**Robot vacuum and mop cleaner: product brief**

**Who and why**
- For households with hard floors and short carpet that want daily cleaning without attending to it.
- It sweeps, vacuums and wet-mops in the same run.
- Middle of the market: cost matters a great deal.
- 100,000 a year.

**Size and mass**
- Passes under furniture with 110 mm of clearance.
- Passes, and turns round on the spot, between furniture legs 370 mm apart. Soft parts that bend are not counted.
- At most 3.5 kg dry.

**Cleaning**
- 2,000 Pa of suction.
- 450 mL of dust and 300 mL of water (0.3 kg) on board.
- Reaches to within 30 mm of a square room corner.

**Driving**
- At least 0.25 m/s.
- Crosses sills of 18 mm.
- Finds its way and cleans in orderly lanes, also in the dark.
- Stays off stairs and does not push furniture about.

**Power**
- Two hours in quiet mode without mopping; one hour at full suction with mopping.
- Charges within 8 hours from our present dock: 19 V DC, 0.6 A, two sprung contacts on 60 mm centres that touch the underside near the front.
- Household appliance safety to IEC 60335-1, battery to IEC 62133.

**Use and care**
- One start button on top; also started from a phone over the home's Wi-Fi.
- Dust, water, filter and cloth are handled without tools.
- Hair can be cleared from everything that turns on the floor with at most a screwdriver.

**Open**
- Processes and suppliers are the designer's choice.

**Design reasoning**

**Turning in a 370 mm gap**

The plan shape comes first. A square front would reach corners better, but at 330 mm wide its front corners lie 165 × √2 = 233 mm from the centre, so it needs 467 mm to turn. A round body with both drive wheels on the cross diameter turns in its own outline. I take a rear radius of 160 and a bumper radius of 164.5; the window band at the nose reaches 166.6, so the robot turns in 333 mm.

The price is the corner. With the body against both walls, the corner lies 234 mm from the centre. Side brush hubs at (±87, 94.6) with an 81 mm reach sweep to 128.5 + 81 = 209.5 mm, which leaves 25 mm.

A camera would keep the top flat at about 81 mm, but it is blind in the dark. A bought laser scanner makes the height 97 mm, still under 110. Its belt gives 2,100 × 8.7 / 57.5 = 318 rpm, enough to regulate to 300.

**Dust and water in one rear bay**

Two exchangeable containers would each be roomy, but then vacuuming and mopping are separate runs. I use one cassette, drawn out to the rear, with a dust room in the middle and the tank round it. The dust room is about 93 cm² × 4.85 cm = 450 mL. The filter box and sponge inside it take about 125 mL, which leaves too little for dirt; in return the filter comes out with the door.

Air runs from the roller through a flap, the dust room and the filter, then forward to the blower and out at the right rear. The 48 mm fan wheel runs at 22,000 rpm, 55 m/s at the rim. With a pressure coefficient of 0.55 that is 0.55 × 1.2 × 55² = 2,000 Pa. The ports and the door get soft semi-closed-cell foam; the two port gaskets push on the cassette with only 9 N, which one latch holds.

A small diaphragm pump meters the water. The full tank's head is about 0.5 kPa, so an anti-siphon valve that opens at 3 kPa stops it draining when parked.

**Eighteen millimetres of sill**

The bumper's underside is at 19 mm, so a sill passes below it and meets a sloping skid, then two runners that take it before the caster does. The belly lies 8 mm over the floor. With the belly resting on an 18 mm sill, fixed wheels would hang 10 mm in the air. So each wheel sits on a swing arm 58.2 mm long that turns 27 degrees, a drop of 27 mm.

A tension spring pulls with 18 N on a 26 mm lever, 18 × 26 / 58.2 = 8 N at the tyre. I estimate the least wheel load at 10.6 N, so on a flat floor the body rests on its up stops and keeps its height.

With water aboard the robot weighs 3.4 kg, or 33 N. If half of that bears on one 68 mm wheel at the edge of the sill, it needs 16.7 N × 30 mm = 0.50 N m. The drive gives 0.7 N m at peak and 0.25 continuously. If carpet resists with a quarter of the weight, that is 8 N; the two wheels give 2 × 0.25 / 0.034 = 14.7 N.

**Small motors and shared gears**

A worm would save two stages but wastes much of a 3 W motor. Three spur stages give 4 × 3.57 × 4 = 57:1, hence 84 rpm and 0.30 m/s. At 90 % a stage, the motor's 6 mN m becomes 0.25 N m. At peak the last mesh carries 0.7 / 0.0192 = 36 N on 5 mm of face, about 28 MPa at the tooth root, against some 65 at acetal's yield; steady driving brings 10, against roughly 25 in fatigue.

The motor pinion and first gear serve all five gear trains, and the second gear serves four. Every mesh pairs acetal with PA6, since unlike plastics wear less on each other. The wheel arm is itself the gear case, in glass-filled nylon to hold its bearing seats. The outer wheel bearing, a 686, carries about 28 N from the weight, which is little against its static rating of about 440 N.

The side brushes use 43:1 and turn at 150 rpm with 0.04 N m. Two tufts that drag 0.2 N each at 81 mm need 0.032. The roller runs at 6.9:1, 1,167 rpm and 0.05 N m, or 2.5 N at the bristle tips. It floats 4 mm on trunnions to follow the floor. The fan needs about 6 mN m, which is 14 W at its speed, from a 20 W blower.

**Touching furniture**

Seven infrared sensors look out through the bumper and its windows. What they miss, the bumper finds. It moves back 4 mm, which at 0.3 m/s lasts 13 ms, so the robot cannot stop within the stroke. The lower strip therefore passes the knock to the chassis wall, while two lever switches call the stop. Two pegs in vee slots let the bumper move back and aside, and two leaf springs return it. Four cliff sensors look down; the front pair stands 136 mm ahead of the axle, but only 11 mm ahead of the caster wheel's axle, so the stop has to be quick: even without delay it takes 0.3² / (2 × 0.011) = 4.1 m/s². Whether the tyres grip for that is not shown; the stopping distance must be worked out, and the speed cut if it is too long.

**What 100,000 a year asks of the shapes**

At this volume moulds pay, so most housings are ABS with walls of 1.8 to 2.6 mm and draft of 0.5 to 1 degree. Edges where two mould halves shut on each other lean 3 degrees. The see-through cassette and the windows are PC. Leaf springs and charging pads are stamped, foams and cloth are die-cut, and the roller's core and blades are sawn from extrusions. Motors, blower, scanner, pump, filter, sensors, Wi-Fi module, bearings and battery are bought.

**Power and leads**

Four 18650 cells give 14.4 V × 3.5 Ah = 50.4 Wh. Cheaper cells of 2.9 Ah would give 41.8 Wh, which at 42 W lasts 0.99 h, just under the hour asked. The dearer ones have the same size, and are rated for 10 A. The pack has its own protection board, and the main board adds a 10 A fuse against 7.2 A with every motor at its limit. The dock feeds two nickel-plated pads, 15 mm wide on 60 mm centres.

The main board lies over the battery with nearly all its plugs round the edge. Like plugs have like pin-outs, so a lead in the wrong socket damages nothing. The navigation board carries a 2.4 GHz Wi-Fi module for the start from a phone, with its antenna at the board's left edge, under plastic only. Leads to the upper shell have a loop for 80 mm of lift.

**Building it and cleaning it**

The caster snaps into the chassis from below. The other modules go down into it: brush drives, wheel modules, roller module, blower, ducts, then the main board. The cassette slides in from the rear. The upper shell arrives with scanner, button and small boards, and takes ten screws from below. Top plate, bumper, bottom cover, battery, side brushes, roller and guard follow.

The guard pulls off by two tabs, the roller swings 10 degrees off its tapered square, and the caster pulls out of its snap. Each side brush has one screw and the battery door two.

**Against the brief**

- Height: met as modelled, 97 mm. The taller cassette makes it about 106, to be checked once its volumes are drawn.
- Turning between legs 370 mm apart: met, 333 mm.
- Mass: 3.1 kg dry by estimate, under 3.5; to be weighed.
- Suction: 2,000 Pa by the fan sum, without flow and with nothing to spare on an assumed coefficient; to be tested at the mouth, and the fan must turn faster if it falls short.
- Dust: missed. The room is about 450 mL, but only about 320 is free for dirt. The cassette must grow taller, and the deck and scanner with it, and the dust room must take some of the tank's width. The 130 mL short here and 10 mL of water, over some 150 cm², ask for about 9 mm, and 13 are free under 110.
- Water: just missed. The tank holds about 310 mL by estimate, of which some 20 lie in the hollow rim above the filler, so only 290 can be filled; the taller cassette has to make up the rest, to be tested by filling.
- Corner: met by geometry, 25 mm with the body touching both walls.
- Speed: met, 0.30 m/s.
- Sill: torque suffices; the tyres' grip, while the nose climbs its steep skid and then on the edge, is to be tested.
- Lanes in the dark, stairs, furniture: sensors are in place; to be tested.
- Quiet run: 50.4 / 18 = 2.8 h with a new pack, at an estimated 18 W (blower 4.5, roller 4, wheels 4, brushes 1.5, electronics 4); to be tested.
- Full-power run: met by estimate, 50.4 / 42 = 1.2 h with a new pack, and less as it ages: under the hour once it has lost a sixth of its capacity; to be tested.
- Charging: 50.4 Wh from 11.4 W is 4.4 h before losses and taper; 8 h is to be tested.
- Safety standards: to be tested.
- Button: provided. Wi-Fi: module and light are in place; the start from a phone is to be tested.
- Care: cassette, filter, cloth, roller and caster come out by hand, the side brushes with a screwdriver. The drive wheels stay in; whether hair can be cleared from their axles is to be tested, and if not, the floor and the wheel cases must open far enough to take the wheels off.
- Cost: not costed; parts, moulds and assembly must be priced before release.

Weak spots still open: the cloth is pressed only by its own pile, squeezed 0.4 mm; if wiping trials show that to be too little, it needs a thicker pile. The leaf springs end about 0.1 mm short of the resting bumper, so a slight rattle is possible; their arms must be bent farther forward, to press on it at rest. There is no separate emergency stop; the button, a bump or lifting the robot stops the drives.

The model that follows still has the low cassette, which must change before release.

design.py (build123d, millimetres) builds the pieces and their assembly, and ends with product, the parts list, where each made piece names the folder of its shop programs. Its other words: bodies: what moves as one, the first standing still; joins: how the copies of a body hold; joints: a tree, each at 0 in the pose drawn; stops: copies that meet at the end of a range; couples: gears, screws, belts and cables; followers: pushed along until they touch; rolls: how it runs on the floor; springs: their two ends; cables: drawn only; order: each copy with the way it comes from, and how far; show: about six seconds of the product at work; along: threaded on before the wire is fixed; bends: pressed aside as the other moves; limbs: a latch, tab or flap that bends as part of its piece; yearly: how many are made in a year; spec: the ratings, loads, sizes and flows of such a product; drives: what moves each axis; tools: tool points with their payload. Part 1 of 4:

FILE: design.py
"""The front is +y, the origin lies on the floor under the body's centre."""
import math
from functools import cache

from build123d import *


def both(*spots):
    """Spots on the right, and their twins on the left."""
    return [(side * x, y) for x, y in spots for side in SIDES]


def polar(radius, angle, centre=(0, 0)):
    return centre[0] + radius * math.cos(math.radians(angle)), centre[1] + radius * math.sin(math.radians(angle))


def slope(angle):
    return math.tan(math.radians(angle))


SIDES = (1, -1)  # right, left

# Mouldings and screws
SKIN, WALL, THIN, RIB = 2.6, 2.2, 2.0, 1.2  # walls that take knocks, main walls, small pieces, ribs
SKIN_DRAFT, DRAFT, SHUT_OFF = 1.0, 0.5, 3.0  # the last leans the edges along which a mould's halves shut on each other
ROUND, THIN_ROUND, RIB_ROUND = WALL / 2, THIN / 2, RIB / 2  # inside corners
PILOT, CLEAR, BOSS, SINK = 2.3, 3.1, 5.8, 5.7  # for ST2.9 screws
SMALL_PILOT, SMALL_CLEAR, SMALL_BOSS = 1.75, 2.4, 4.4  # for ST2.2 screws
PRESS, SEAT, SNUG = 0.1, 0.05, 0.02  # how much moulded holes are under the size of the caster's axle, of bearings, and of pins that are shut in

# Body
R_REAR, R_FRONT, R_PLATE, X_FLAT, Y_STEP = 160, 155, 145, 149.5, -3.7
Z_BELLY, Z_SEAM, Z_DECK, Z_TOP = 10, 63, 74.5, 77  # heights
Z_FLOOR, Z_ROOF = Z_BELLY + WALL, Z_DECK - SKIN
REAR_CHAMFER, FRONT_CHAMFER = 6, 3.6  # the front one clears the skid
R_CREASE = 155.3
BAND_HALF, BAND_BEVEL, BAND_DEPTH, BAND_KNEE, BAND_FLARE = 48.5, 1.7, 1.1, 80, 25
HOOKS = [(0, 40, 133), (90, 66, 121.5), (180, 66, 121.5), (270, 66, 121.5)]  # turn, half spacing, distance out
HOOK_WIDE, HOOK_THICK, HOOK_BARB, Z_CATCH, Z_HOOK_TIP = 8, 1.1, 0.5, 67.7, 65.4
Z_HOOK_BARB = Z_CATCH - 0.15  # room under the catch, so that every hook springs home
TOWERS, Z_TOWER = both((113, 90), (44, 62), (142.8, -14), (139, -45), (116, -90)), 56
TOWER, POST = 10.8, 6.6  # diameters
GUSSETS = [((146.8, -14.4), (159, -15.6), 50), ((111.5, -90), (103.7, -90), 50), ((41, 64.9), (35, 70.6), 46), ((41, 58.7), (35, 52.2), 46),
           ((141, -18.4), (141, -24), 30), ((139, -40.6), (140, -34), 30)]  # from, to, top
TIES = [((116.5, 92.8), (121, 96.4), 50), ((7, 109.5), (7, 114), 29)]  # the same, across narrow gaps
STAYS = [((141, -45.6), (152, -49.2), 50), ((117.6, -91.2), (126, -97.8), 50)]  # from the rear towers to the wall
WALL_RIBS = (-11, 13, 24, 50)  # angles
VENT_ANGLES, VENT_WIDE, Z_VENT = [-22 - 2 * k for k in range(7)], 3, 36  # exhaust slots in the right rear wall

# Bumper
R_BUMPER, Y_BUMPER_END, END_RADIUS, Z_BUMPER, Z_LIP = 164.5, 3.2, 2.5, 21.2, Z_TOP + 1
Z_CROWN, BUMPER_TRAVEL, BUMPER_SWAY = Z_LIP + 3.1, 4, 3  # it floats: so far back, and so far to either side
R_WINDOW, WINDOW_SPAN, Z_WINDOW = 166.6, 71.5, (44, 66)
R_SIDE_WINDOW, SIDE_WINDOW_AT, SIDE_WINDOW_SPAN = 165.7, 78, 6
EYE_BEARINGS, SIDE_EYE_Y, EYE_WIDE, Z_EYE = (0, 30, -30, 60, -60), 33, 12, 49  # obstacle sensors
Z_PORT = (52, 60)
BUMP_BEARING, PADDLE, R_PADDLE = 40, (12, 1.6), 150  # a switch on each side looks outward along this bearing
STRIP_SCREWS = both(*(polar(161.4, 90 - a) for a in (BUMP_BEARING, 68, 86)))
R_STRIP, Z_STRIP = R_FRONT - (Z_SEAM - Z_BUMPER) * slope(SKIN_DRAFT), Z_BUMPER - WALL  # its inner edge has the radius of the chassis wall
BUFFER_X, BUFFER_Y = 14, 158.7  # ribs that pass a high knock to the upper shell
PEGS, PEG, Z_POCKET = both((130, 68)), 4.4, Z_BUMPER + 0.3
TABS = [(122.5, 63, 77), (143, 15.5, 27.5)]  # on the strip: inner end, rear edge, front edge
BUMP_SWITCH, Z_BUMP_SWITCH, PADDLE_SLOT = polar(141.5, 92.6 - BUMP_BEARING), 65.4, (89, 106, 106)  # the slot: from x, to x, from y
LEAF_SCREW, LEAF_Y, Z_LEAF, LEAF_THICK, LEAF_WIDE, LEAF_RADIUS = (12.5, 139.5), 147, 52, 0.4, 6, 1.6
LEAF_ROOT, LEAF_TAB, LEAF_KNEE, LEAF_ARM, LEAF_ANGLE, LEAF_BACK, LEAF_DOWEL = 8.5, 10, 23, 36.3, 5, 127, (12.5, 130)

# Turret, button and light
TURRET, R_CAP, R_DISC, Z_CAP, DISC_THICK = (0, 31), 48, 46.5, 97, 0.5
R_RING, R_RING_IN, RING_FLAT = 53.2, 50.5, 48.5
POST_ANGLES = (90, 210, 330)
R_POSTS, CAP_POST = 41, 7
CAP_POSTS = [polar(R_POSTS, a, TURRET) for a in POST_ANGLES]
BUTTON_Y, BUTTON, BEZEL, LIGHT_Y, LIGHT, BUTTON_TRAVEL = 108, (27, 16), (32, 21), 122.2, 2.5, 0.3
BUTTON_PLAY = 0.3  # over its flange, so that no tolerance keeps the switch pressed

# Laser scanner
Z_LASER, Z_BELT, LASER_PULLEY, MOTOR_PULLEY, BELT, LASER_MOTOR_X = 62.5, 68.8, 56, 7.2, 1.5, 47
LASER_LUGS = [polar(43, a) for a in (50, 130, 230, 310)]

# Gears as (module, teeth, shift), and their heights over a gear case's floor
PINION, FIRST_WHEEL = (0.5, 12, 0.3), (0.5, 48, -0.3)
FIRST_PINION, SECOND_WHEEL, IDLER, ROLLER_GEAR = (0.6, 14, 0.3), (0.6, 50, -0.3), (0.6, 38, -0.3), (0.6, 24, 0.3)
SECOND_PINION, WHEEL_GEAR, BRUSH_GEAR = (0.8, 12, 0.3), (0.8, 48, -0.3), (0.8, 36, -0.3)
WHEEL_TRAIN = [(PINION, FIRST_WHEEL), (FIRST_PINION, SECOND_WHEEL), (SECOND_PINION, WHEEL_GEAR)]
BRUSH_TRAIN = WHEEL_TRAIN[:2] + [(SECOND_PINION, BRUSH_GEAR)]
ROLLER_TRAIN = [(PINION, FIRST_WHEEL), (FIRST_PINION, IDLER), (IDLER, ROLLER_GEAR)]
TOOTH_PLAY, GEAR_LOW, GEAR_STEP, GEAR_HIGH, GEAR_ROOM, GEAR_PIN, GEAR_BORE = 0.06, 1, 6.9, 10.5, 11.6, 2, 2.15
MOTOR_CAN, MOTOR_HOLES, MOTOR_TAP, LONG_MOTOR, SHORT_MOTOR, FLAT_MOTOR = 24.4, [(0, 8.5), (0, -8.5)], 3.5, 30.8, 18.4, 12.5  # 370, 310 and 300 cans


def centres(train, headings=(0, 0, 0)):
    """The axes of a gear train, from the motor's on."""
    spots = [(0, 0)]
    for (driver, driven), heading in zip(train, headings):
        spots.append(polar(driver[0] * (driver[1] + driven[1]) / 2, heading, spots[-1]))
    return spots


# Drive wheels
ARM_AXES = centres(WHEEL_TRAIN)
ARM_LENGTH, R_TYRE, R_RIM, Z_PIVOT, X_ARM, WHEEL_DROP = ARM_AXES[-1][0], 34, 29, 28, 97.5, 27
ARM_RISE = math.degrees(math.asin((R_TYRE - Z_PIVOT) / ARM_LENGTH))
Y_PIVOT = ARM_LENGTH * math.cos(math.radians(ARM_RISE))
ARM_NOSE, ARM_TAIL, COLLAR, STUB = 15.2, 22.8, 28, 8
ARM_SCREWS = [(-11.5, 0), (42.5, 18.5), (42.5, -18.5)]
SPRING_LEVER, PEG_LEVER, LEVER_TIP, LEVER_PEG, SPRING_EYE = 26, 35, 3.5, 4, 2.4
TYRE_FROM, TYRE_TO, HUB_WEB, TREADS = 15.5, 33.5, 28.5, 24
AXLE, AXLE_JOURNAL, AXLE_COLLAR, AXLE_FLATS = 6, 5, 8, 4.6
AXLE_START, AXLE_SEAT, COLLAR_FROM, COLLAR_TO, FLATS_FROM, AXLE_THREAD = -4, 0.8, 10.4, 11.7, 19.2, 7
HOOD_IN, HOOD_MID, HOOD_OUT, HOOD_REAR, HOOD_KNEE, HOOD_FRONT, Z_HOOD = 88.4, 116.6, 135.6, -38.5, 42, 76.2, Z_ROOF - 0.6
HOOD_SCREWS = [(104, -40.2), (137.3, 0), (108, 77.9)]
SADDLES = [(HOOD_IN, COLLAR, 16.5), (HOOD_MID - WALL, STUB, 7.5)]  # x, journal, half length
HOOD_DOWELS, DOWEL = [(96, HOOD_REAR + WALL / 2), (96, HOOD_FRONT - WALL / 2)], 2
SPRING_BAR, BAR, SPRING_OUTER, WHEEL_WIRE, X_SPRING = (-16, 68), 4, 7, 0.9, X_ARM - 1

# Side brushes
BRUSH_HUB, BRUSH_BEARING, BRUSH_REACH, TUFT_FAN = (87, 94.6), 39.5, 81, 14
TUFTS = (0, 180)
BRUSH_HEADINGS = (217, 310, 8)  # from the motor to the brush
BRUSH_AXES = [(x - centres(BRUSH_TRAIN, BRUSH_HEADINGS)[-1][0] + BRUSH_HUB[0], y - centres(BRUSH_TRAIN, BRUSH_HEADINGS)[-1][1] + BRUSH_HUB[1])
              for x, y in centres(BRUSH_TRAIN, BRUSH_HEADINGS)]
BRUSH_SCREWS, Z_BRUSH_CASE = [(106, 101), (47.5, 121), (54, 78)], 24.2
BRUSH_SQUARE, Z_TUFT, TUFT_ROOT, R_TUFT_ROOT, R_BRUSH_ARM = 4.4, 6.1, 3, 9, 22
SQUARE_LONG, Z_BRUSH_SCREW = 2.7, 4.7

# Roller
Y_ROLLER, R_ROLLER, R_CHAMBER, Y_TRUNNION, TRUNNION, ROLLER_FLOAT = -19, 19.5, 21.5, -47.2, 4.4, 4
Z_ROLLER, R_BRISTLE = R_ROLLER, R_ROLLER + 0.8  # the bristles bend on the floor
FLOAT_ANGLE = math.degrees(math.asin(ROLLER_FLOAT / (Y_ROLLER - Y_TRUNNION)))
X_DRIVE_END, X_IDLE_END, CORE_FROM, CORE_LENGTH, R_CORE, CORE_BORE = -70, 86.2, -65.4, 145.6, 9, 8.4
DRIVE_SQUARE, SQUARE_TAPER, ROLLER_SWING = 5.4, 8, 10  # the roller is swung down off its tapered square for cleaning
MOUTH_HALF, Y_MOUTH, Z_MOUTH, Z_GUARD, GUARD_SLOT = 40.5, -51.5, 32, 4, 15.7
GUARD_HOOKS, GUARD_HOOK = [(-45, 1), (70, 1), (-58, -1), (58, -1)], 9  # x, front or rear; width
GUARD_GRIPS, GRIP_WIDE, GRIP_REACH = (-22, 22), 12, 28  # tabs by which a finger pulls the guard off
ROLLER_AXES, DRIVE_RISE = centres(ROLLER_TRAIN), 18
DRIVE_SCREWS, DRIVE_EARS = [(-11, 0), (40.5, 12.2), (23.2, -13.2)], (75, 135)
R_EAR = 25

# Air
BLOWER, R_BLOWER, BLOWER_CAN, BLOWER_INLET, Z_VOLUTE, Z_NECK = (0, 37), 29, 30, 26, (27, 43), 45
Z_DUCT, Z_DUCT_RIM, DUCT_WALL, DUCT_HALF, Y_DUCT, Z_DUCT_MOUTH = Z_ROLLER + R_CHAMBER + WALL + ROLLER_FLOAT, 58, 1.8, 52, -53.1, 40.2
DUCT_POSTS = both((33, 50))
SPOUT, Z_EXHAUST, EXHAUST_SCREWS = (40, 9.6, 32.4), 46.5, [(47, 36.7), (73, 40.7)]  # the outlet's end and sides
CHANNEL_SIDES, CHANNEL_FRONT, Z_CHANNEL, Z_CHANNEL_RIM, CHANNEL_POSTS = (63, 86.8), 39, 34, 62.7, [(55.5, 11.5), (120, -47)]
EXHAUST_PORT, EXHAUST_FOAM = (65.5, 82.5, 17, 36), (SPOUT[0] + 4, 10)  # the foam: from x, thickness
MOUTH_GASKET, FILTER_GASKET = (5, 7), (3.6, 5)  # width, thickness

# Caster, battery and floor fittings
CASTER, CASTER_TRAIL, R_CASTER, R_FORK, Z_FORK, Z_CASTER_WELL, Z_SLEEVE, STEM = (0, 131), 5.5, 10, 16, 26, 32, 43, 4
THRUST_LAND, LAND_HIGH, CHEEK_BACK = 5.6, 0.6, 1  # the ring on which the fork carries the chassis; how far the cheeks' roots lie behind the stem
Z_SKIRT, CASTER_AXLE, STEM_HEAD, STEM_GROOVE, STEM_TOP, STEM_BARB, STEM_FINGER = 17, 18, (6.5, 1.4), (3.2, 48.8, 50.5), 52.3, 0.35, 3.4
BATTERY, BATTERY_Y, Z_BATTERY_WELL, DOOR_SCREWS = (68, 36.8), 89.2, 48.2, both((42.5, 81))
BATTERY_CONTACT, CONTACT_BODY = (16, BATTERY_Y - 5), (16, 9)  # off centre, so that a pack put in the wrong way round meets no pin
CONTACT_FLANGE, BATTERY_PAD, Z_BATTERY = 1.5, 2, Z_BATTERY_WELL - BATTERY[1]
CLIFFS, CLIFF = [(49.6, 136.3, -20), (-49.6, 136.3, 20), (130, 49, 0), (-130, 49, 0)], (14, 6)
PAD_X, PAD_SCREW_Y, PAD_WIDE, PAD_THICK, PAD_RISER, PAD_FRONT, Z_PAD, Z_PAD_FACE = 30, 120.5, 15, 0.5, 126.5, 143, 18, 7.4
PAD_TUCK = 2  # its front edge is pushed so far under the floor
SPEAKER, SPEAKER_D = (-121, -62), 28
Z_COVER, COVER_SCREWS = Z_BELLY - THIN, both((22, 59), (21, 115.5), (121.5, 82), (141, -29), (98, -56))
Z_SKID, SKID_SPAN, SKID_X, Z_RUNNER = Z_STRIP - 0.1, 35, 19.5, 4  # the skid carries the bumper, and the nose rides up a step of 18

# Cassette
CASSETTE_HALF, FLARE, CASSETTE_SCREWS, RIM_RIB_X, RIM_RIB_AT = 102, 1.6, both((101, -111.6)), 43, -50.5
Y_CASSETTE, CASSETTE_CORNER, BAY_PLAY, LEDGE = -56, 26, 0.6, 6
Z_CASSETTE, Z_LID = Z_FLOOR + 0.1, Z_SEAM + THIN
DUST_HALF, R_DUST, Y_PUMP_WELL, PUMP, FILLER, FILLER_D = 56.5, 145, -85, (72, -74), (-83, -104), 13
INLET, OUTLET = (38, 19.5, 30), (46, 52.5, 58)  # ports in the dust door: half width, from, to
FILTER, Z_FILTER, SPONGE, PLEATS, FILTER_SQUEEZE = (100, 50, 10), 42, 3, 38, 0.1
FILTER_RIBS, FILTER_GRIP, FILTER_LEAD = (-30, 0, 30), 0.5, 2  # x; how far they stand into the filter's frame, and their lead-in
DOOR_HALF, Y_DOOR, Y_DOOR_SEAT, DOOR_PLAY, Y_BEAD, DOOR_BARB = 59.5, Y_CASSETTE - 0.8, Y_CASSETTE - 4.7, 0.2, -79, 0.7
FLAP, FLAP_ROOT, FLAP_SWING, DOOR_SEAL = 0.5, 2, 60, 3
RAILS, RAIL, Z_GUIDE_RIB = [(58, -122), (30, -141)], 1.6, Z_LID + 2.6  # under the upper shell: x, rear end
PUMP_INLET, NOZZLE, TUBE, TUBE_BEND, Y_TUBE_END, Z_TUBE = (5.5, 5.5), 2.5, 4, 12, -101, Z_SEAM - 2.05
CONTACT_X, CONTACT_WIDE, Z_CONTACT = 68, 8, 55
LATCH_HALF, R_LATCH = 25.5, 137
Y_LATCH_PIN, Z_LATCH, LEVER_HALF, Y_BARB, Y_LATCH_SPRING, Z_LATCH_SEAT = -101, 69, 11, -129, -147, 74
LATCH_SPRING, LATCH_WIRE = 6, 0.5
LATCH_ANGLE = math.degrees(math.asin((Z_LATCH - Z_LID) / (R_REAR + Y_LATCH_PIN)))
MOP_PEGS, MOP_PEG, SLEEVE, DRIP_HOLES = both((82, -118)) + [(0, -128)], 5.2, (5, 9, 6), (-50, 0, 50)
Z_HOLDER, CLOTH, Y_MOP = 4.6, 5, Y_CASSETTE - 4  # the holder presses the cloth on the floor
TAPE, TAPES, TAPE_SIZE, FRONT_TAPE = 0.8, both((48, -108)), (70, 25), (140, 10)  # the front tape holds the cloth's leading edge

# Boards
BOARD, Z_MAIN, Z_SMALL_BOARDS = 1.6, 56, 64.9
MAIN_OUTLINE = [(-62, 72), (62, 72), (62, 120), (48, 134), (-48, 134), (-62, 120)]
MAIN_SCREWS = both((31, 84), (11, 121))
NAV_AT, NAV_SIZE = (-66, 2), (40, 75)
RADIO = (16.6, 13.2, 2.4)  # the Wi-Fi module on the navigation board
NAV_SCREWS = [(NAV_AT[0] + x, NAV_AT[1] + y) for x, y in both((16.5, 34), (16.5, -34))]
KEY_AT, KEY_SIZE, KEY_SCREWS = (0, 110), (52, 36), both((22, 108))
TACT_HIGH, PLUG_AXIS = 2.5, 2.4
SOCKETS = {"link": (-55, 72, -90), "roller": (-39, 72, -90), "blower": (-16, 72, -90), "battery": (0, 76, -90), "laser motor": (37, 72, -90), "pump": (55, 72, -90),
           "wheel": (62, 89, 0), "flank": (62, 104.5, 0), "brush": (62, 115, 0), "nose": (38, 134, 90), "bump": (22, 134, 90), "dock": (0, 134, 90),
           "main": (-66, 39.5, 90), "laser": (-46, -4, 0), "speaker": (-66, -35.5, -90), "key": (26, 98.5, 0)}  # x, y on a board's edge, and where the mouth looks
KEY_HEADER, GUIDE_FEET = (42, 98), both((15.5, -10), (15.5, 13))
SWITCH_HOLES, SWITCH_THICK, SWITCH_PIVOT, SWITCH_FREE = (-3.25, 3.25), 5.8, (-5.2, 5.3), 14  # subminiature lever switch, 12.8 x 5.8


# ---------------------------------------------------------------- sketches and features

def rect(x0, x1, y0, y1, radius=0):
    return poly([(min(x0, x1), min(y0, y1)), (max(x0, x1), min(y0, y1)), (max(x0, x1), max(y0, y1)), (min(x0, x1), max(y0, y1))], radius)


def block(at, wide, long, radius=0, turn=0):
    return Pos(*at) * Rot(0, 0, turn) * rect(-wide / 2, wide / 2, -long / 2, long / 2, radius)


def poly(points, radius=0):
    with BuildSketch() as sketch:
        Polygon(*points, align=None)
        if radius:
            fillet(sketch.vertices(), radius)
    return sketch.sketch


def bar(start, end, wide):
    (x0, y0), (x1, y1) = start, end
    return block(((x0 + x1) / 2, (y0 + y1) / 2), math.dist(start, end), wide, turn=math.degrees(math.atan2(y1 - y0, x1 - x0)))


def twinned(right_half):
    """A closed outline from its right half."""
    return right_half + [(-x, y) for x, y in reversed(right_half)]


def disc(diameter, at=(0, 0)):
    with BuildSketch() as sketch:
        with Locations(at):
            Circle(diameter / 2)
    return sketch.sketch


def oval(at, size, play=0):
    with BuildSketch() as sketch:
        with Locations(at):
            SlotOverall(size[0] + play, size[1] + play)
    return sketch.sketch


def hull(circles, grow=0):
    """The outline of a band laid round circles (x, y, radius), listed anticlockwise."""
    rings = [((x, y), r + grow) for x, y, r in circles]
    pairs = list(zip(rings, rings[1:] + rings[:1]))
    normals = [math.degrees(math.atan2(b[1] - a[1], b[0] - a[0]) - math.acos((ra - rb) / math.dist(a, b))) for (a, ra), (b, rb) in pairs]
    with BuildSketch() as sketch:
        with BuildLine():
            for k, ((a, ra), (b, rb)) in enumerate(pairs):
                CenterArc(a, ra, normals[k - 1], (normals[k] - normals[k - 1]) % 360)
                Line(polar(ra, normals[k], a), polar(rb, normals[k], b))
        make_face()
    return sketch.sketch


def profile(points):
    """A closed section; a point (x, y, "arc") is the middle of an arc between its neighbours."""
    edges = [Edge.make_three_point_arc(before, point[:2], after) if len(point) == 3 else Edge.make_line(point, after)
             for before, point, after in zip(points[-1:] + points[:-1], points, points[1:] + points[:1]) if len(after) == 2]
    with BuildSketch() as sketch:
        add(Face(Wire(edges)))
    return sketch.sketch


def spun(points, seam=-90):
    """A section (radius, z) revolved about z."""
    with BuildPart() as part:
        revolve(Plane.XZ.rotated((0, 0, seam)) * profile(points), Axis.Z)
    return part.part


def prism(outline, z0, z1, taper=DRAFT):
    """An outline drawn at z0 and extruded to z1; it narrows by the taper on its way."""
    way = (0, 0, 1 if z1 > z0 else -1)
    with BuildPart() as part:
        extrude(Pos(0, 0, z0) * outline, amount=abs(z1 - z0), dir=way)
        if taper:
            draft([face for face in part.faces() if abs(face.normal_at().Z) < 0.5], Plane((0, 0, z0), z_dir=way), taper)
    return part.part


def prisms(outlines, z0, z1, taper=DRAFT):
    return [prism(face, z0, z1, taper) for outline in (outlines if isinstance(outlines, list) else [outlines]) for face in outline.faces()]


def pad(outlines, z0, z1, taper=DRAFT):
    add(prisms(outlines, z0, z1, taper))


def pocket(outlines, z0, z1, taper=DRAFT):
    add(prisms(outlines, z0, z1, taper), mode=Mode.SUBTRACT)


def trim(outline, z0, z1, taper=DRAFT):
    add(prism(outline, z0, z1, taper), mode=Mode.INTERSECT)


def corners(part, edges, way, where):
    """Those of the edges at which two faces meet in a corner of over 30 degrees, hollow (way = -1) or proud, and whose middle lies in a given place."""
    chosen, sides = {edge for edge in edges if where(edge @ 0.5)}, {}
    for face in part.faces():
        for edge in filter(chosen.__contains__, face.edges()):
            sides.setdefault(edge, []).append(face.normal_at(edge @ 0.5))
    return [edge for edge, normals in sides.items() if way * normals[0].cross(normals[-1]).dot(edge % 0.5) > 0.5]


def round_inside(part, radius, where=lambda point: True):
    fillet(corners(part, part.edges(), -1, where), radius)


def round_roots(part, radius, where=lambda point: True):
    """Rounds the hollow corners that the last feature made."""
    fillet(corners(part, part.edges(Select.LAST), -1, where), radius)


def round_outside(part, radius, where=lambda point: True):
    fillet(corners(part, part.edges(), 1, where), radius)


def level(z):
    return lambda point: abs(point.Z - z) < 0.01


def capped(outline, z0, z1, radius, taper=DRAFT):
    """A prism whose far end has a rounded edge."""
    return rounded(prism(outline, z0, z1, taper), radius, level(z1))


def rounded(room, radius, where=lambda point: True):
    """A room whose edges are rounded, so that it leaves no sharp corner in the piece."""
    with BuildPart() as part:
        add(room)
        round_outside(part, radius, where)
    return part.part


def footed(wall, z, radius):
    """A wall or boss that stands on the level z, or hangs from it, with its root rounded."""
    floor = prism(block((0, 0), 4 * R_REAR, 4 * R_REAR), z, z + math.copysign(1, z - wall.center().Z), 0)
    with BuildPart() as part:
        add([floor, wall])
        round_inside(part, radius, level(z))
        add(floor, mode=Mode.SUBTRACT)
    return part.part


def boss(at, diameter, root, tip):
    """A round boss, of that diameter at its tip."""
    return prism(disc(diameter + 2 * abs(tip - root) * slope(DRAFT), at), root, tip)


def bosses(spots, diameter, root, tip):
    add([boss(at, diameter, root, tip) for at in spots])


def footed_bosses(spots, diameter, root, tip, radius=ROUND):
    add([footed(boss(at, diameter, root, tip), root, radius) for at in spots])


def holes(spots, diameter, z0, z1, taper=0):
    pocket([disc(diameter, at) for at in spots], z0, z1, taper)


def pilots(spots, diameter, mouth, bottom):
    """Cored holes for screws that form their own thread."""
    holes(spots, diameter + 0.05, mouth, bottom, DRAFT + 0.1)


def lead_in(at, diameter, z, way, size=0.3):
    """A chamfer at the mouth of a hole that runs from z upward (way = 1) or downward."""
    r = diameter / 2
    add(Pos(*at) * spun([(0, z), (r + size, z), (r - 0.1, z + way * (size + 0.1)), (0, z + way * (size + 0.1))]), mode=Mode.SUBTRACT)


def countersinks(spots, z):
    """Holes for countersunk ST2.9 screws that enter upward at z."""
    cutter = spun([(0, z), (SINK / 2, z), (CLEAR / 2, z + (SINK - CLEAR) / 2), (CLEAR / 2, z + WALL), (0, z + WALL)])
    add([Pos(*at) * cutter for at in spots], mode=Mode.SUBTRACT)


def along_x(outline, x0, x1):
    """A section (y, z) extruded along x."""
    return Plane.YZ * prism(outline, x0, x1, 0)


def along_y(outline, y0, y1):
    """A section (x, z) extruded along y."""
    return Plane.XZ * prism(outline, -y0, -y1, 0)


def grown(outline, by):
    with BuildSketch() as sketch:
        add(outline)
        if by:
            offset(amount=by, kind=Kind.INTERSECTION)
    return sketch.sketch


def mirrored(shape, about=Plane.YZ):
    with BuildPart() as part:
        add(shape)
        mirror(about=about, mode=Mode.REPLACE)
    return part.part


def teeth(gear):
    """Involute spur teeth of 20 degrees, the first one on +x; each flank is one arc."""
    module, count, shift = gear
    pitch, pressure = module * count / 2, math.radians(20)
    base, tip, root = pitch * math.cos(pressure), pitch + module * (1 + shift), pitch - module * (1.25 - shift)
    thick = module * (math.pi / 2 + 2 * shift * math.tan(pressure)) - TOOTH_PLAY

    def half(radius):
        angle = math.acos(min(base / radius, 1))
        return math.degrees(thick / 2 / pitch + math.tan(pressure) - pressure - math.tan(angle) + angle)

    middle, points = (max(base, root) + tip) / 2, []
    for k in range(count):
        turn = 360 * k / count
        points += [polar(root, turn - half(root)), (*polar(middle, turn - half(middle)), "arc"), polar(tip, turn - half(tip)),
                   polar(tip, turn + half(tip)), (*polar(middle, turn + half(middle)), "arc"), polar(root, turn + half(root))]
    return profile(points)


# ---------------------------------------------------------------- the skin

def lower_section(radius, bevel, inset, bottom=Z_BELLY):
    knee = radius - (Z_SEAM - Z_BELLY - bevel) * slope(SKIN_DRAFT)
    floor = bottom + min(inset, WALL)
    return [(0, floor), (knee - bevel + bottom - Z_BELLY - 0.4 * inset, floor), (knee - inset, Z_BELLY + bevel + 0.4 * inset), (radius - inset, Z_SEAM), (0, Z_SEAM)]


@cache
def tub(inset):
    """The body below the seam: round at the rear, set back and flat-sided under the bumper."""
    with BuildPart() as part:
        add(spun(lower_section(R_FRONT, FRONT_CHAMFER, inset)))
        trim(rect(inset - X_FLAT, X_FLAT - inset, -50, 200), Z_SEAM, 0, SKIN_DRAFT)
        add(spun(lower_section(R_REAR, REAR_CHAMFER, inset)) & prism(rect(-200, 200, -200, Y_STEP - inset), Z_SEAM, 0, SKIN_DRAFT))
    return part.part


def rim_section(inset, inner):
    """The rear rim, from the seam over its shoulder to its inner edge."""
    shoulder = [(R_REAR - inset, Z_SEAM), (R_REAR - 0.15 - inset, 70.5 - 0.1 * inset), (158.7 - 0.85 * inset, 73.8 - 0.55 * inset, "arc"), (155.8 - 0.4 * inset, 75.7 - 0.9 * inset)]
    crease = [] if inset else [(R_CREASE, 75.7), (R_CREASE - 0.4, 76.3)]
    return shoulder + crease + [(inner + inset, Z_TOP - inset)]


@cache
def dome(inset):
    """The body above the seam, without the top plate."""
    deck = Z_DECK - inset
    with BuildPart() as part:
        add(spun([(0, Z_SEAM), (R_FRONT - inset, Z_SEAM), (R_FRONT - 0.1 - inset, 68.5 - 0.4 * inset), (X_FLAT - 0.5 - 0.4 * inset, deck), (0, deck)]))
        trim(rect(inset - X_FLAT, X_FLAT - inset, -50, 200), Z_SEAM, Z_TOP)
        rear = spun([(0, Z_SEAM), *rim_section(inset, R_PLATE + 0.35), (R_PLATE + 0.3 + inset, deck), (0, deck)])
        add(rear & prism(rect(-200, 200, -200, Y_STEP - inset), Z_SEAM, Z_TOP + 1, SKIN_DRAFT))
    return part.part


def cassette_plan(grow=0):
    """The cassette from above, open toward the rear: its rim ends on the diagonals."""
    half, corner = CASSETTE_HALF, CASSETTE_CORNER
    return grown(poly(twinned([(half - corner, Y_CASSETTE), (half, Y_CASSETTE - corner), (half, -half - FLARE), (130, -130 - FLARE), (130, -180)])), grow)


def eye_places():
    """Where the obstacle sensors stand in the chassis wall; each looks along its own +y."""
    return [Rot(0, 0, -bearing) * Pos(0, R_FRONT) for bearing in EYE_BEARINGS] + [Pos(s * X_FLAT, SIDE_EYE_Y) * Rot(0, 0, -s * 90) for s in SIDES]


def strip_pockets(grow=0):
    return [rect(s * (x - BUMPER_SWAY - 0.5 - grow), s * 170, rear - BUMPER_TRAVEL - 1.4 - grow, front + 0.8 + grow, 1 + grow) for x, rear, front in TABS for s in SIDES]


def battery_well(grow=0):
    return block((0, BATTERY_Y), BATTERY[0] + 3 + 2 * grow, BATTERY[1] + 1.6 + 2 * grow, 3 + grow)


def contact_plan(grow=0):
    return grown(block(BATTERY_CONTACT, *CONTACT_BODY), grow)


def door_ears(grow=0):
    return hull([(*at, 4.4) for at in DOOR_SCREWS], grow)


def chassis_notches():
    """What is cut down from the seam: the bay and its ports, and the slots for sensors, springs and exhaust."""
    front = (Y_CASSETTE - 1, Y_CASSETTE + 4)
    return [rounded(prism(cassette_plan(BAY_PLAY), Z_SEAM, Z_FLOOR), RIB_ROUND, lambda point: point.Z < Z_SEAM - 1),
            prism(rect(-MOUTH_HALF - 3.6, MOUTH_HALF + 3.6, *front), Z_SEAM, Z_FLOOR + 1),
            prism(rect(-DUCT_HALF - 3.8, DUCT_HALF + 3.8, *front), Z_SEAM, Z_DUCT_MOUTH - 4),
            prism(rect(CONTACT_X - CONTACT_WIDE / 2 - 0.2, CONTACT_X + CONTACT_WIDE / 2 + 0.2, *front), Z_SEAM, Z_CONTACT),
            *prisms([place * rect(-EYE_WIDE / 2 - 0.1, EYE_WIDE / 2 + 0.1, -5, 3) for place in eye_places()], Z_EYE, Z_SEAM, -SHUT_OFF),
            *prisms([rect(s * 30, s * 56, 140, 156) for s in SIDES], Z_LEAF + 1, Z_SEAM, -SHUT_OFF),
            *prisms([block(polar(R_REAR - 1, a), 8, VENT_WIDE, turn=a) for a in VENT_ANGLES], Z_SEAM, Z_VENT)]


def floor_openings(tuck=0):
    """For the cassette between its ledges, the wheels, the roller, fingers at its guard, the cliff sensors and the charging pads."""
    ledge, corner = CASSETTE_HALF - LEDGE, CASSETTE_CORNER
    wheel = [(90.9, -10), (94.6, -13), (94.6, -26), (111.8, -26), (111.8, -36), (133, -36), (133, 39.5), (113.4, 39.5), (113.4, 63), (94.6, 63), (94.6, 16), (90.9, 13)]
    return [poly(twinned([(ledge - corner + 4, Y_CASSETTE - 2), (ledge, Y_CASSETTE - corner + 2), (ledge, -ledge - FLARE), (130, -130 - FLARE), (130, -180)])),
            *(poly([(s * x, y) for x, y in wheel]) for s in SIDES),
            rect(-87, 87, Y_ROLLER - 24.4, Y_ROLLER + 25), rect(-87, X_DRIVE_END + 1, 0, 11), rect(-MOUTH_HALF - 0.3, MOUTH_HALF + 0.3, Y_MOUTH - 0.7, -30),
            *(rect(x - 5, x + 5, Y_ROLLER, Y_ROLLER + way * 28.2) for x, way in GUARD_HOOKS),
            *(block((x, Y_ROLLER + GRIP_REACH), GRIP_WIDE + 6, 20, 4) for x in GUARD_GRIPS),
            *(block((x, y), CLIFF[0] - 2, CLIFF[1] - 1.6, turn=turn) for x, y, turn in CLIFFS),
            *(rect(s * PAD_X - PAD_WIDE / 2 - 0.2, s * PAD_X + PAD_WIDE / 2 + 0.2, PAD_RISER - 0.2 - tuck, PAD_FRONT + 0.2 - tuck) for s in SIDES)]


def stem_socket():
    r, (_, low, top) = STEM / 2, STEM_GROOVE
    barb = [(r + 0.03, low + 0.1), (r - STEM_BARB, low + 0.9), (r - STEM_BARB, top - 0.4), (r + 0.03, top)]
    return Pos(*CASTER) * spun([(0, Z_CASTER_WELL), (r + 0.18, Z_CASTER_WELL), *barb, (r + 0.05, STEM_TOP), (0, STEM_TOP)])


def finger_room():
    """The width of the two fingers that hold the caster's stem; they taper toward their tips."""
    return prism(block(CASTER, 10, STEM_FINGER), Z_SLEEVE, STEM_TOP, SHUT_OFF)


def floor_ribs(ribs):
    return [prism(bar(a, b, RIB + 2 * (z - Z_FLOOR) * slope(DRAFT)), Z_FLOOR - 1, z) for start, end, z in ribs for a, b in zip(both(start), both(end))]


@cache
def make_chassis():
    """The tray that carries every module. All inside it is."""
    top = Z_FLOOR
    with BuildPart() as part:
        add(tub(0))
        round_inside(part, RIB_ROUND)
        add(tub(SKIN), mode=Mode.SUBTRACT)
        # Cassette bay, with a ledge on each side
        add(prism(cassette_plan(BAY_PLAY + WALL), top - 1, Z_SEAM) & tub(1))
        round_inside(part, ROUND, tub(1).is_inside)
        add(Compound(floor_ribs(STAYS)) & tub(1))
        round_roots(part, RIB_ROUND)
        add(chassis_notches(), mode=Mode.SUBTRACT)
        # Wells for battery and caster, screw towers, and posts for the duct and the exhaust channel
        wells = [capped(battery_well(WALL), top, Z_BATTERY_WELL + WALL, ROUND + WALL), capped(disc(2 * (R_FORK + 1 + WALL), CASTER), top, Z_CASTER_WELL + WALL, ROUND + WALL, SKIN_DRAFT)]
        add([footed(well, top, ROUND) for well in wells])
        footed_bosses(TOWERS, TOWER, top, Z_TOWER)
        footed_bosses(DUCT_POSTS, POST, top, Z_DUCT_RIM)
        footed_bosses(CHANNEL_POSTS[1:], POST, top, Z_CHANNEL_RIM)
        # Ribs that tie the towers and wells together, and stiffen the wall
        ribs = floor_ribs(GUSSETS) + prisms([bar(polar(R_FRONT - 7 if a > 0 else R_REAR - 9, b), polar(R_REAR, b), RIB + 0.6) for a in WALL_RIBS for b in (a, 180 - a)], top - 1, Z_EYE - 3)
        add(Compound(ribs) & tub(1))
        round_roots(part, RIB_ROUND, lambda point: point.Z < Z_EYE - 4)
        add(Compound(floor_ribs(TIES)) & tub(1))
        # Battery well with ribs at the pack's ends, and the bosses for its door and the bottom cover
        footed_bosses(DOOR_SCREWS + COVER_SCREWS, BOSS, top, Z_PAD - 0.3, RIB_ROUND)
        add(capped(battery_well(), Z_BELLY, Z_BATTERY_WELL, ROUND), mode=Mode.SUBTRACT)
        pilots(DOOR_SCREWS + COVER_SCREWS, PILOT, Z_BELLY, Z_PAD - 0.3)
        pad([rect(s * (BATTERY[0] / 2 + 0.5), s * (BATTERY[0] / 2 + 2.5), y - 0.5, y + 0.5) for s in SIDES for y in (BATTERY_Y - 8, BATTERY_Y + 8)], top + 1, Z_BATTERY_WELL, -DRAFT)
        # The spring contact goes in from the well, and its flange bears on the roof
        seat = Z_BATTERY_WELL + WALL
        add(footed(prism(contact_plan(CONTACT_FLANGE + THIN), seat, seat + THIN), seat, RIB_ROUND))
        pocket(contact_plan(CONTACT_FLANGE + 0.2), Z_BATTERY_WELL, seat)
        pocket(contact_plan(0.15), seat, seat + THIN, 0)
        # Caster well and sleeve; two fingers on it snap into the stem, so that the caster pulls out for cleaning
        add(capped(disc(2 * (R_FORK + 1), CASTER), Z_BELLY, Z_CASTER_WELL, ROUND, SKIN_DRAFT), mode=Mode.SUBTRACT)
        footed_bosses([CASTER], STEM + 4, Z_CASTER_WELL + WALL, Z_SLEEVE)
        add(prism(disc(STEM + 2.8, CASTER), Z_SLEEVE, STEM_TOP - 1) & finger_room())
        add(stem_socket(), mode=Mode.SUBTRACT)
        # Pockets and pegs that guide the bumper
        roof = Z_POCKET + WALL
        above = rounded(tub(SKIN) & prism(rect(-200, 200, Y_STEP + 5, 200), roof, Z_SEAM, 0), RIB_ROUND, level(roof))
        add([(footed(cover, top, RIB_ROUND) & tub(1)) - above for cover in prisms(strip_pockets(WALL), top, roof + RIB_ROUND)])
        pad([rect(s * (HOOD_MID - 1), s * (HOOD_MID + 1.5), Y_PIVOT - 2, Y_PIVOT + SADDLES[1][2] - 0.7) for s in SIDES], top, roof)  # joins the front pocket to the saddle beside it
        add([capped(room, Z_BELLY, Z_POCKET, RIB_ROUND) for room in strip_pockets()], mode=Mode.SUBTRACT)
        pad([disc(PEG, at) for at in PEGS], Z_POCKET, Z_STRIP - 2)
        # Towers and posts are cored from below
        holes(TOWERS, 7.4, Z_BELLY, Z_TOWER - WALL, DRAFT)
        holes(TOWERS, CLEAR, Z_TOWER - WALL, Z_TOWER)
        holes(DUCT_POSTS, 4.2, Z_BELLY, Z_DUCT_RIM - 9, DRAFT)
        pilots(DUCT_POSTS, PILOT, Z_DUCT_RIM, Z_DUCT_RIM - 9)
        holes(CHANNEL_POSTS[1:], 4.3, Z_BELLY, Z_CHANNEL_RIM - 9, DRAFT)
        pilots(CHANNEL_POSTS[1:], PILOT, Z_CHANNEL_RIM, Z_CHANNEL_RIM - 9)
        # Openings in the floor, saddles for the wheel arms' journals, and a hole and a slot for each wheel case's dowels
        pocket(floor_openings(PAD_TUCK), Z_BELLY, top + ROUND, 0)
        for x, journal, half in SADDLES:
            ends = prism(block((0, Y_PIVOT), 2 * R_REAR, 2 * half), top, Z_PIVOT, SHUT_OFF)
            add([footed(prism(rect(s * x, s * (x + WALL), 0, 2 * Y_PIVOT), top, Z_PIVOT), top, RIB_ROUND) & ends for s in SIDES])
            add([along_x(disc(journal + 0.3, (Y_PIVOT, Z_PIVOT)), s * x, s * (x + WALL)) for s in SIDES], mode=Mode.SUBTRACT)
        holes(both(HOOD_DOWELS[1]), DOWEL + 0.2, Z_BELLY, top)
        pocket([block(at, DOWEL + 0.2, DOWEL + 1, 0.5) for at in both(HOOD_DOWELS[0])], Z_BELLY, top, 0)
        countersinks(both(*HOOD_SCREWS, *BRUSH_SCREWS) + EXHAUST_SCREWS, Z_BELLY)
        # Saddles and rests of the roller housing
        seat = Z_ROLLER + TRUNNION / 2 + 0.2
        pad([rect(s * (MOUTH_HALF + 0.4), s * (MOUTH_HALF + 3), Y_TRUNNION - 4, Y_TRUNNION + 3.8) for s in SIDES], top, seat)
        slot = hull([(Y_TRUNNION, Z_ROLLER, TRUNNION / 2 + 0.15), (Y_TRUNNION, seat + 5, TRUNNION / 2 + 0.3)])
        add(along_x(slot, -MOUTH_HALF - 3.5, MOUTH_HALF + 3.5), mode=Mode.SUBTRACT)
        pad([rect(x - 4.5, x + 4.5, Y_ROLLER + 28.8, Y_ROLLER + 31) for x, way in GUARD_HOOKS if way > 0], top, Z_ROLLER)
        # Blower seat, and the wall that closes the silencer under its outlet
        ends = prism(rect(0, R_REAR, SPOUT[1] - 0.2, SPOUT[2] + 0.2), top, Z_VOLUTE[0])
        add(footed(prism(rect(SPOUT[0] - 4, SPOUT[0] - 2, 0, BLOWER[1]), top, Z_VOLUTE[0] - 0.5), top, THIN_ROUND) & ends)
        add(footed(prism(disc(BLOWER_CAN + 8.2, BLOWER), top, 20) - prism(disc(BLOWER_CAN + 4, BLOWER), top, 20, -DRAFT), top, ROUND))
        # Bearings and pin seats of the side brush gears
        footed_bosses(both(*BRUSH_AXES[1:3]), 4.4, top, Z_BRUSH_CASE - GEAR_HIGH - 0.2, RIB_ROUND)
        holes(both(*BRUSH_AXES[1:3]), GEAR_PIN - SNUG, Z_BRUSH_CASE - 13, 15)
        footed_bosses(both(BRUSH_HUB), 9.4, top, Z_BRUSH_CASE - GEAR_HIGH - 0.3, RIB_ROUND)
        holes(both(BRUSH_HUB), 6.2, Z_BELLY, 15)
        # Cliff sensor pockets, bosses for the charging pads, speaker seat
        pad([block((x, y), CLIFF[0] + 3, CLIFF[1] + 3, 1.4, turn) for x, y, turn in CLIFFS], top, top + 2.8, 0)
        pocket([block((x, y), CLIFF[0] + 0.25, CLIFF[1] + 0.25, turn=turn) for x, y, turn in CLIFFS], top, top + 2.8, 0)
        footed_bosses(both((PAD_X, PAD_SCREW_Y)), SMALL_BOSS, top, Z_PAD, RIB_ROUND)
        pilots(both((PAD_X, PAD_SCREW_Y)), SMALL_PILOT, Z_PAD, Z_BELLY + 1.2)
        add(footed(prism(disc(SPEAKER_D + 3, SPEAKER), top, top + 3, 0), top, RIB_ROUND))
        holes([SPEAKER], SPEAKER_D + 0.3, top, top + 3)
        holes([SPEAKER], SPEAKER_D - 4, Z_BELLY, top)
        # Bosses for the main board, and for the bumper's springs, which a dowel keeps from turning
        bosses(MAIN_SCREWS[:2], SMALL_BOSS, Z_BATTERY_WELL + 1, Z_MAIN)
        bosses(MAIN_SCREWS[2:], SMALL_BOSS - 0.2, Z_CASTER_WELL + 1, Z_MAIN)
        pilots(MAIN_SCREWS, SMALL_PILOT, Z_MAIN, Z_MAIN - 5.4)
        bosses(both(LEAF_SCREW), SMALL_BOSS - 0.2, Z_CASTER_WELL + 1, Z_LEAF)
        bosses(both(LEAF_DOWEL), SMALL_BOSS - 0.8, Z_CASTER_WELL + 1, Z_LEAF)
        pad([bar(screw, dowel, RIB + 0.4) for screw, dowel in zip(both(LEAF_SCREW), both(LEAF_DOWEL))], Z_CASTER_WELL + 1, Z_LEAF)
        round_inside(part, RIB_ROUND, lambda point: abs(point.Z - Z_CASTER_WELL - WALL) < 0.8 and math.dist((point.X, point.Y), CASTER) < R_FORK + 3)
        pad([disc(SMALL_CLEAR - 0.05, at) for at in both(LEAF_DOWEL)], Z_LEAF, Z_LEAF + 1.4)
        pilots(both(LEAF_SCREW), SMALL_PILOT, Z_LEAF, Z_LEAF - 9)
    return part.part


def hook_places():
    """The top plate's hooks; each points its barb along its own +y."""
    return [Rot(0, 0, turn) * Pos(s * half, out) for turn, half, out in HOOKS for s in SIDES]


def latch_notch(play):
    plan = rect(-LATCH_HALF - play, LATCH_HALF + play, -170, -120) - disc(2 * (R_LATCH - play))
    with BuildSketch() as sketch:
        add(plan)
        fillet(sketch.vertices().group_by(Axis.Y)[-1], 2)
    return sketch.sketch


def shell_notches():
    """What is cut from above: room for the cassette's rim and the latch."""
    rim = prism(cassette_plan(BAY_PLAY + 0.05), Z_SEAM, Z_TOP + 1, -DRAFT) - prism(disc(2 * R_PLATE + 1.1), Z_SEAM, Z_TOP + 1, SHUT_OFF)
    return [rim, prism(latch_notch(0.3), Z_SEAM, Z_TOP + 1, -SHUT_OFF)]


def paddle_slots():
    near, far, rear = PADDLE_SLOT
    return prisms([rect(s * near, s * far, rear, 170) - disc(2 * (R_PADDLE - BUMPER_SWAY - 0.8)) for s in SIDES], Z_SEAM, Z_TOP, -SHUT_OFF)

@cache
def make_upper_shell():
    """The deck under the top plate, with the rear rim and the turret's ring. All beneath it is."""
    roof = Z_ROOF + 0.5
    switch_screws = both(*(polar(x, -BUMP_BEARING, BUMP_SWITCH) for x in SWITCH_HOLES))
    laser_screws = [(TURRET[0] + x, TURRET[1] + y) for x, y in LASER_LUGS]
    with BuildPart() as part:
        add(dome(0))
        add(rounded(dome(SKIN), ROUND, lambda point: Y_STEP - 2 * SKIN < point.Y < 0 and abs(point.X) > X_FLAT and point.Z > Z_SEAM + 1), mode=Mode.SUBTRACT)
        round_inside(part, ROUND, lambda point: point.Y > 0)
        # Wall round the bay, and the ribs over the cassette
        wall = prism(cassette_plan(BAY_PLAY + THIN), Z_SEAM, Z_TOP, -DRAFT) - prism(cassette_plan(BAY_PLAY), Z_SEAM, Z_TOP)
        add(wall & dome(1))
        bay = prism(cassette_plan(BAY_PLAY + 1), Z_SEAM, Z_TOP + 1, 0)
        round_inside(part, ROUND, lambda point: point.Y < -CASSETTE_HALF and abs(point.X) > CASSETTE_HALF and not bay.is_inside(point))
        add(footed(wall & prism(rect(-200, 200, 3 - CASSETTE_HALF, 0), Z_ROOF, Z_SEAM), Z_ROOF, ROUND))
        ribs = [rect(x - 0.6, x + 0.6, Y_CASSETTE + 1, -math.sqrt(138 ** 2 - x * x)) for x in (-54, 54)]
        ribs += [rect(-CASSETTE_HALF - 1, CASSETTE_HALF + 1, -86.6, -85.4), rect(-80, 80, -71.6, -70.4), *(rect(s * RAILS[1][0], s * 88, -106.6, -105.4) for s in SIDES)]
        pad(ribs, roof, Z_ROOF - 3, 0)
        pad([rect(x - 0.7, x + 0.7, Y_CASSETTE + 1.5, -10) for x in (-34, -12, 12, 34)] + [rect(-34, 34, y - 0.7, y + 0.7) for y in (-32, -12.5)], roof, Z_SEAM + 1)
        round_roots(part, RIB_ROUND)
        # Rails hold the cassette down on its ledges, so that its latch stays caught; the inner two also steer it
        rails = []
        for x, end in RAILS:
            rail = poly([(Y_CASSETTE + 1, roof), (Y_CASSETTE + 1, Z_LID + 0.3), (end + 8, Z_LID + 0.3), (end, Z_ROOF - 3), (end + 0.05, roof)])
            rails += [along_x(rail, -x - 2, x + 2) & prism(block((s * x, -100), RAIL, 120), roof, Z_LID) for s in SIDES]
        add([footed(rail & prism(disc(2 * R_REAR), Z_ROOF, Z_SEAM, 0), Z_ROOF, RIB_ROUND) for rail in rails])
        add(shell_notches() + paddle_slots(), mode=Mode.SUBTRACT)
        pocket(rect(-8.5, 8.5, Y_BARB - 0.2, Y_BARB + 7.5), Z_ROOF, Z_DECK, 0)
        # Turret ring with its three webs, and the opening for the laser head
        ring = (disc(2 * R_RING, TURRET) & block(TURRET, 2 * RING_FLAT, 120)) - (disc(2 * R_RING_IN, TURRET) & block(TURRET, 2 * RING_FLAT - 8, 120))
        pad([ring] + [block(polar(R_RING_IN - 1.5, a, TURRET), 5, 1.2, turn=a) for a in POST_ANGLES], Z_DECK, Z_TOP - BAND_DEPTH, 0)
        holes([TURRET], 70, Z_ROOF, Z_DECK)
        holes(CAP_POSTS, CLEAR, Z_ROOF, Z_DECK)
        # Button and light
        pocket([oval((0, BUTTON_Y), BEZEL, 0.3), disc(LIGHT + 0.3, (0, LIGHT_Y))], Z_ROOF, Z_DECK, 0)
        # Slots and catches for the top plate
        pad([place * rect(-HOOK_WIDE / 2, HOOK_WIDE / 2, HOOK_THICK + 0.05, HOOK_THICK + 1.6) for place in hook_places()], Z_ROOF, Z_CATCH)
        pocket([place * rect(-HOOK_WIDE / 2 - 0.3, HOOK_WIDE / 2 + 0.3, -0.9, HOOK_THICK + 0.05) for place in hook_places()], Z_ROOF, Z_DECK, 0)
        # Bosses, and the ribs that hold the duct and the pump's contacts
        under = dome(1) + prism(disc(2 * R_REAR), Z_SEAM, Z_TOWER, 0)
        posts = prisms([disc(BOSS + 0.4, at) for at in TOWERS], Z_TOP, Z_TOWER)
        add([post & under for post in posts])
        add([footed(post & prism(disc(2 * R_REAR), Z_ROOF, Z_SEAM, 0), Z_ROOF, RIB_ROUND) & prism(disc(2 * (R_PLATE + WALL)), Z_ROOF, Z_SEAM, 0) for post in posts])
        pilots(TOWERS, PILOT, Z_TOWER, Z_ROOF)
        footed_bosses(laser_screws, BOSS, Z_ROOF, Z_LASER + THIN, RIB_ROUND)
        pilots(laser_screws, PILOT, Z_LASER + THIN, Z_DECK - 1.2)
        footed_bosses(NAV_SCREWS + KEY_SCREWS, SMALL_BOSS, Z_ROOF, Z_SMALL_BOARDS + BOARD, RIB_ROUND)
        footed_bosses(switch_screws, SMALL_BOSS, Z_ROOF, Z_BUMP_SWITCH + SWITCH_THICK / 2, RIB_ROUND)
        pilots(NAV_SCREWS + KEY_SCREWS, SMALL_PILOT, Z_SMALL_BOARDS + BOARD, Z_DECK - 1.2)
        pilots(switch_screws, SMALL_PILOT, Z_BUMP_SWITCH + SWITCH_THICK / 2, Z_DECK)
        holders = prisms([block(at, 1.8, 8) for at in both((MOUTH_HALF + 1.5, Y_TRUNNION + 1))], Z_ROOF, Z_DUCT_RIM + DUCT_WALL)
        holders += [prism(block((CONTACT_X, Y_CASSETTE + BAY_PLAY + 6.3), 8, 1.9), Z_ROOF, Z_CONTACT + 1)]
        add([footed(rib, Z_ROOF, RIB_ROUND) for rib in holders])
        # Tongues that set the shell in the chassis wall
        tongues = [(R_FRONT - SKIN, a) for a in (42, 138)] + [(R_REAR - SKIN, a) for a in (-12, -39, 192, 219)]
        add([rib & dome(1) for rib in prisms([block(polar(r - 2, a), 6.8, 1.7, turn=a) for r, a in tongues], Z_TOP, Z_SEAM)])
        round_roots(part, RIB_ROUND)
        pad([block(polar(r - 2.7, a), 5, 1.4, turn=a) for r, a in tongues], Z_SEAM, Z_SEAM - 2, 0)
    return part.part


@cache
def make_top_plate():
    flare = (BAND_HALF + 90 * slope(BAND_FLARE), BAND_KNEE + 90)
    with BuildPart() as part:
        add(spun([(0, Z_DECK), (R_PLATE, Z_DECK), (R_PLATE - 0.05, Z_TOP - 0.5), (R_PLATE - 0.6, Z_TOP), (0, Z_TOP)]))
        # The sunk centre band
        pocket(poly(twinned([flare, (BAND_HALF, BAND_KNEE), (BAND_HALF, -170)])), Z_TOP - BAND_DEPTH, Z_TOP + 0.1, -math.degrees(math.atan(BAND_BEVEL / BAND_DEPTH)))
        turret = disc(2 * R_RING + 0.6, TURRET) & block(TURRET, 2 * RING_FLAT + 5, 120)
        pocket([turret, oval((0, BUTTON_Y), BEZEL, 0.3), disc(LIGHT + 0.3, (0, LIGHT_Y)), latch_notch(0.5)], Z_DECK, Z_TOP, 0)
        # Hooks
        section = poly([(0, Z_DECK), (0.15, Z_HOOK_TIP), (HOOK_THICK - 0.2, Z_HOOK_TIP), (HOOK_THICK + HOOK_BARB, Z_HOOK_BARB - 0.6), (HOOK_THICK + HOOK_BARB, Z_HOOK_BARB),
                        (HOOK_THICK, Z_HOOK_BARB), (HOOK_THICK, Z_DECK)])
        hook = along_x(section, -HOOK_WIDE, HOOK_WIDE) & prism(block((0, 0), HOOK_WIDE, 10), Z_DECK, Z_SEAM)
        add([place * hook for place in hook_places()])
    return part.part


def bumper_wall(z):
    """The bumper's outer radius at a height."""
    return R_BUMPER - (z - Z_BUMPER) * slope(DRAFT)


def bumper_mouth(grow=0):
    """The opening between the walls that close the bumper's two ends; it widens downward."""
    half = X_FLAT + BUMPER_SWAY + 0.5 + grow
    return prism(rect(-half, half, -6, Y_BUMPER_END + 10), Z_LIP + grow, Z_BUMPER, -SHUT_OFF)


@cache
def bumper_room(inset):
    radius = R_BUMPER - inset
    with BuildPart() as part:
        add(spun([(0, Z_BUMPER), (radius, Z_BUMPER), (bumper_wall(72) - inset, Z_LIP - 5.4 + (SKIN - inset) / 2), (154.3, Z_LIP + SKIN - inset), (0, Z_LIP + SKIN - inset)]))
        fillet(part.edges().filter_by(GeomType.CIRCLE).sort_by(Axis.Z)[1], SKIN / 2)
        ends = prism(rect(-170, 170, -5, Y_BUMPER_END + inset + 0.5), Z_CROWN, Z_BUMPER) - bumper_mouth(SKIN - inset)
        add(ends, mode=Mode.SUBTRACT)
    return part.part


def bumper_ports():
    """The openings behind the windows, with the way in which each is drawn: (prism, pull)."""
    ports = []
    for bearing in EYE_BEARINGS + (SIDE_WINDOW_AT, -SIDE_WINDOW_AT):
        x, y = polar(R_BUMPER - 1, 90 - bearing)
        if abs(bearing) < 45:
            ports.append((along_y(rect(x - 6, x + 6, *Z_PORT, 1.5), y - 8, 200), "+Y"))
        else:
            ports.append((along_x(rect(y - 5.5, y + 5.5, *Z_PORT, 1.5), x - math.copysign(8, x), math.copysign(200, x)), "+X" if x > 0 else "-X"))
    return ports


def bumper_plan():
    """Cuts the two ends, and rounds their outer corners."""
    centre = (R_BUMPER - END_RADIUS, Y_BUMPER_END + END_RADIUS)
    right = [polar(END_RADIUS, -90, centre), (*polar(END_RADIUS, -50, centre), "arc"), polar(END_RADIUS, -10, centre), (R_BUMPER + 6, 40), (R_BUMPER + 6, 180)]
    return profile(right + [(-x, *rest) for x, *rest in reversed(right)])


@cache
def make_bumper():
    lip, shoulder, crease = R_PLATE + 0.5, Z_LIP - 4.8, Z_LIP + 1.7
    with BuildPart() as part:
        add(spun([(lip, Z_BUMPER), (R_BUMPER, Z_BUMPER), (bumper_wall(shoulder), shoulder), (163.7, shoulder + 0.8, "arc"), (163.1, shoulder + 1.4), (R_CREASE + 0.5, crease),
                  (R_CREASE - 0.3, crease), (R_CREASE - 0.8, crease + 0.8), (151.5, Z_CROWN, "arc"), (lip + 0.7, Z_LIP + 2.2), (lip, Z_LIP + 1.5)]))
        trim(bumper_plan(), Z_BUMPER, Z_CROWN + 1)
        add(bumper_room(SKIN), mode=Mode.SUBTRACT)
        # Screw bosses, switch paddles, buffer ribs and sensor ports
        inside = bumper_room(SKIN - 1)
        add([rib & inside for rib in prisms([disc(SMALL_BOSS - 0.4, at) for at in STRIP_SCREWS], Z_BUMPER, Z_LIP, -DRAFT)])
        pilots(STRIP_SCREWS, SMALL_PILOT, Z_BUMPER, Z_BUMPER + 10)
        paddle = rect(-PADDLE[0] / 2, PADDLE[0] / 2, R_PADDLE, R_PADDLE + PADDLE[1]) + rect(-0.8, 0.8, R_PADDLE + 1, R_BUMPER)
        ribs = [Rot(0, 0, s * BUMP_BEARING) * paddle for s in SIDES] + [rect(s * BUFFER_X - 0.8, s * BUFFER_X + 0.8, BUFFER_Y, R_BUMPER) for s in SIDES]
        add([rib & inside for rib in prisms(ribs, Z_SEAM + 0.5, Z_LIP + 0.5, -DRAFT)])
        round_roots(part, RIB_ROUND)
        add([port for port, _ in bumper_ports()], mode=Mode.SUBTRACT)
    return part.part


def window_sector(span):
    """What a pane takes of the bumper's round; its two ends lean."""
    return prism(poly([(0, 0), polar(400, 90 - span), (0, 400), polar(400, 90 + span)]), *Z_WINDOW, SHUT_OFF)


def window(radius, span):
    """A pane that passes infrared and lies on the bumper's wall."""
    low, high = Z_WINDOW
    with BuildPart() as part:
        add(spun([(bumper_wall(low), low), (radius, low), (radius - 0.2, high - 0.6), (radius - 0.7, high), (bumper_wall(high), high)]))
        add(window_sector(span), mode=Mode.INTERSECT)
    return part.part


def make_window_band():
    return window(R_WINDOW, WINDOW_SPAN)


def make_side_window():
    return window(R_SIDE_WINDOW, SIDE_WINDOW_SPAN)


def peg_slot(x, y):
    """A vee of 45 degrees: the springs centre the bumper in it, and a knock on the flank pushes it aside and back."""
    r, sway, back = PEG / 2 + 0.05, BUMPER_SWAY + 0.2, BUMPER_TRAVEL + 0.6
    return hull([(x, y + 0.05, r), (x + sway, y + sway, r), (x + sway, y + back, r), (x - sway, y + back, r), (x - sway, y + sway, r)])


def make_bumper_strip():
    """Closes the bumper from below. Its tabs float in the chassis's pockets, and its inner edge takes a knock to the chassis wall.."""
    with BuildPart() as part:
        add(spun([(0, Z_STRIP), (R_BUMPER - 0.9, Z_STRIP), (R_BUMPER, Z_STRIP + 0.9), (R_BUMPER, Z_BUMPER), (0, Z_BUMPER)]))
        trim(bumper_plan(), Z_STRIP, Z_BUMPER, 0)
        pocket([disc(2 * R_STRIP, (0, BUMPER_TRAVEL)), disc(2 * (R_STRIP + BUMPER_SWAY))], Z_STRIP, Z_BUMPER, 0)
        pad([rect(s * x, s * 170, rear, front, 1) & disc(2 * R_BUMPER - 6) for x, rear, front in TABS for s in SIDES], Z_STRIP, Z_BUMPER, 0)
        pocket([peg_slot(*at) for at in PEGS], Z_STRIP, Z_BUMPER, 0)
        holes(STRIP_SCREWS, SMALL_CLEAR, Z_STRIP, Z_BUMPER)
    return part.part
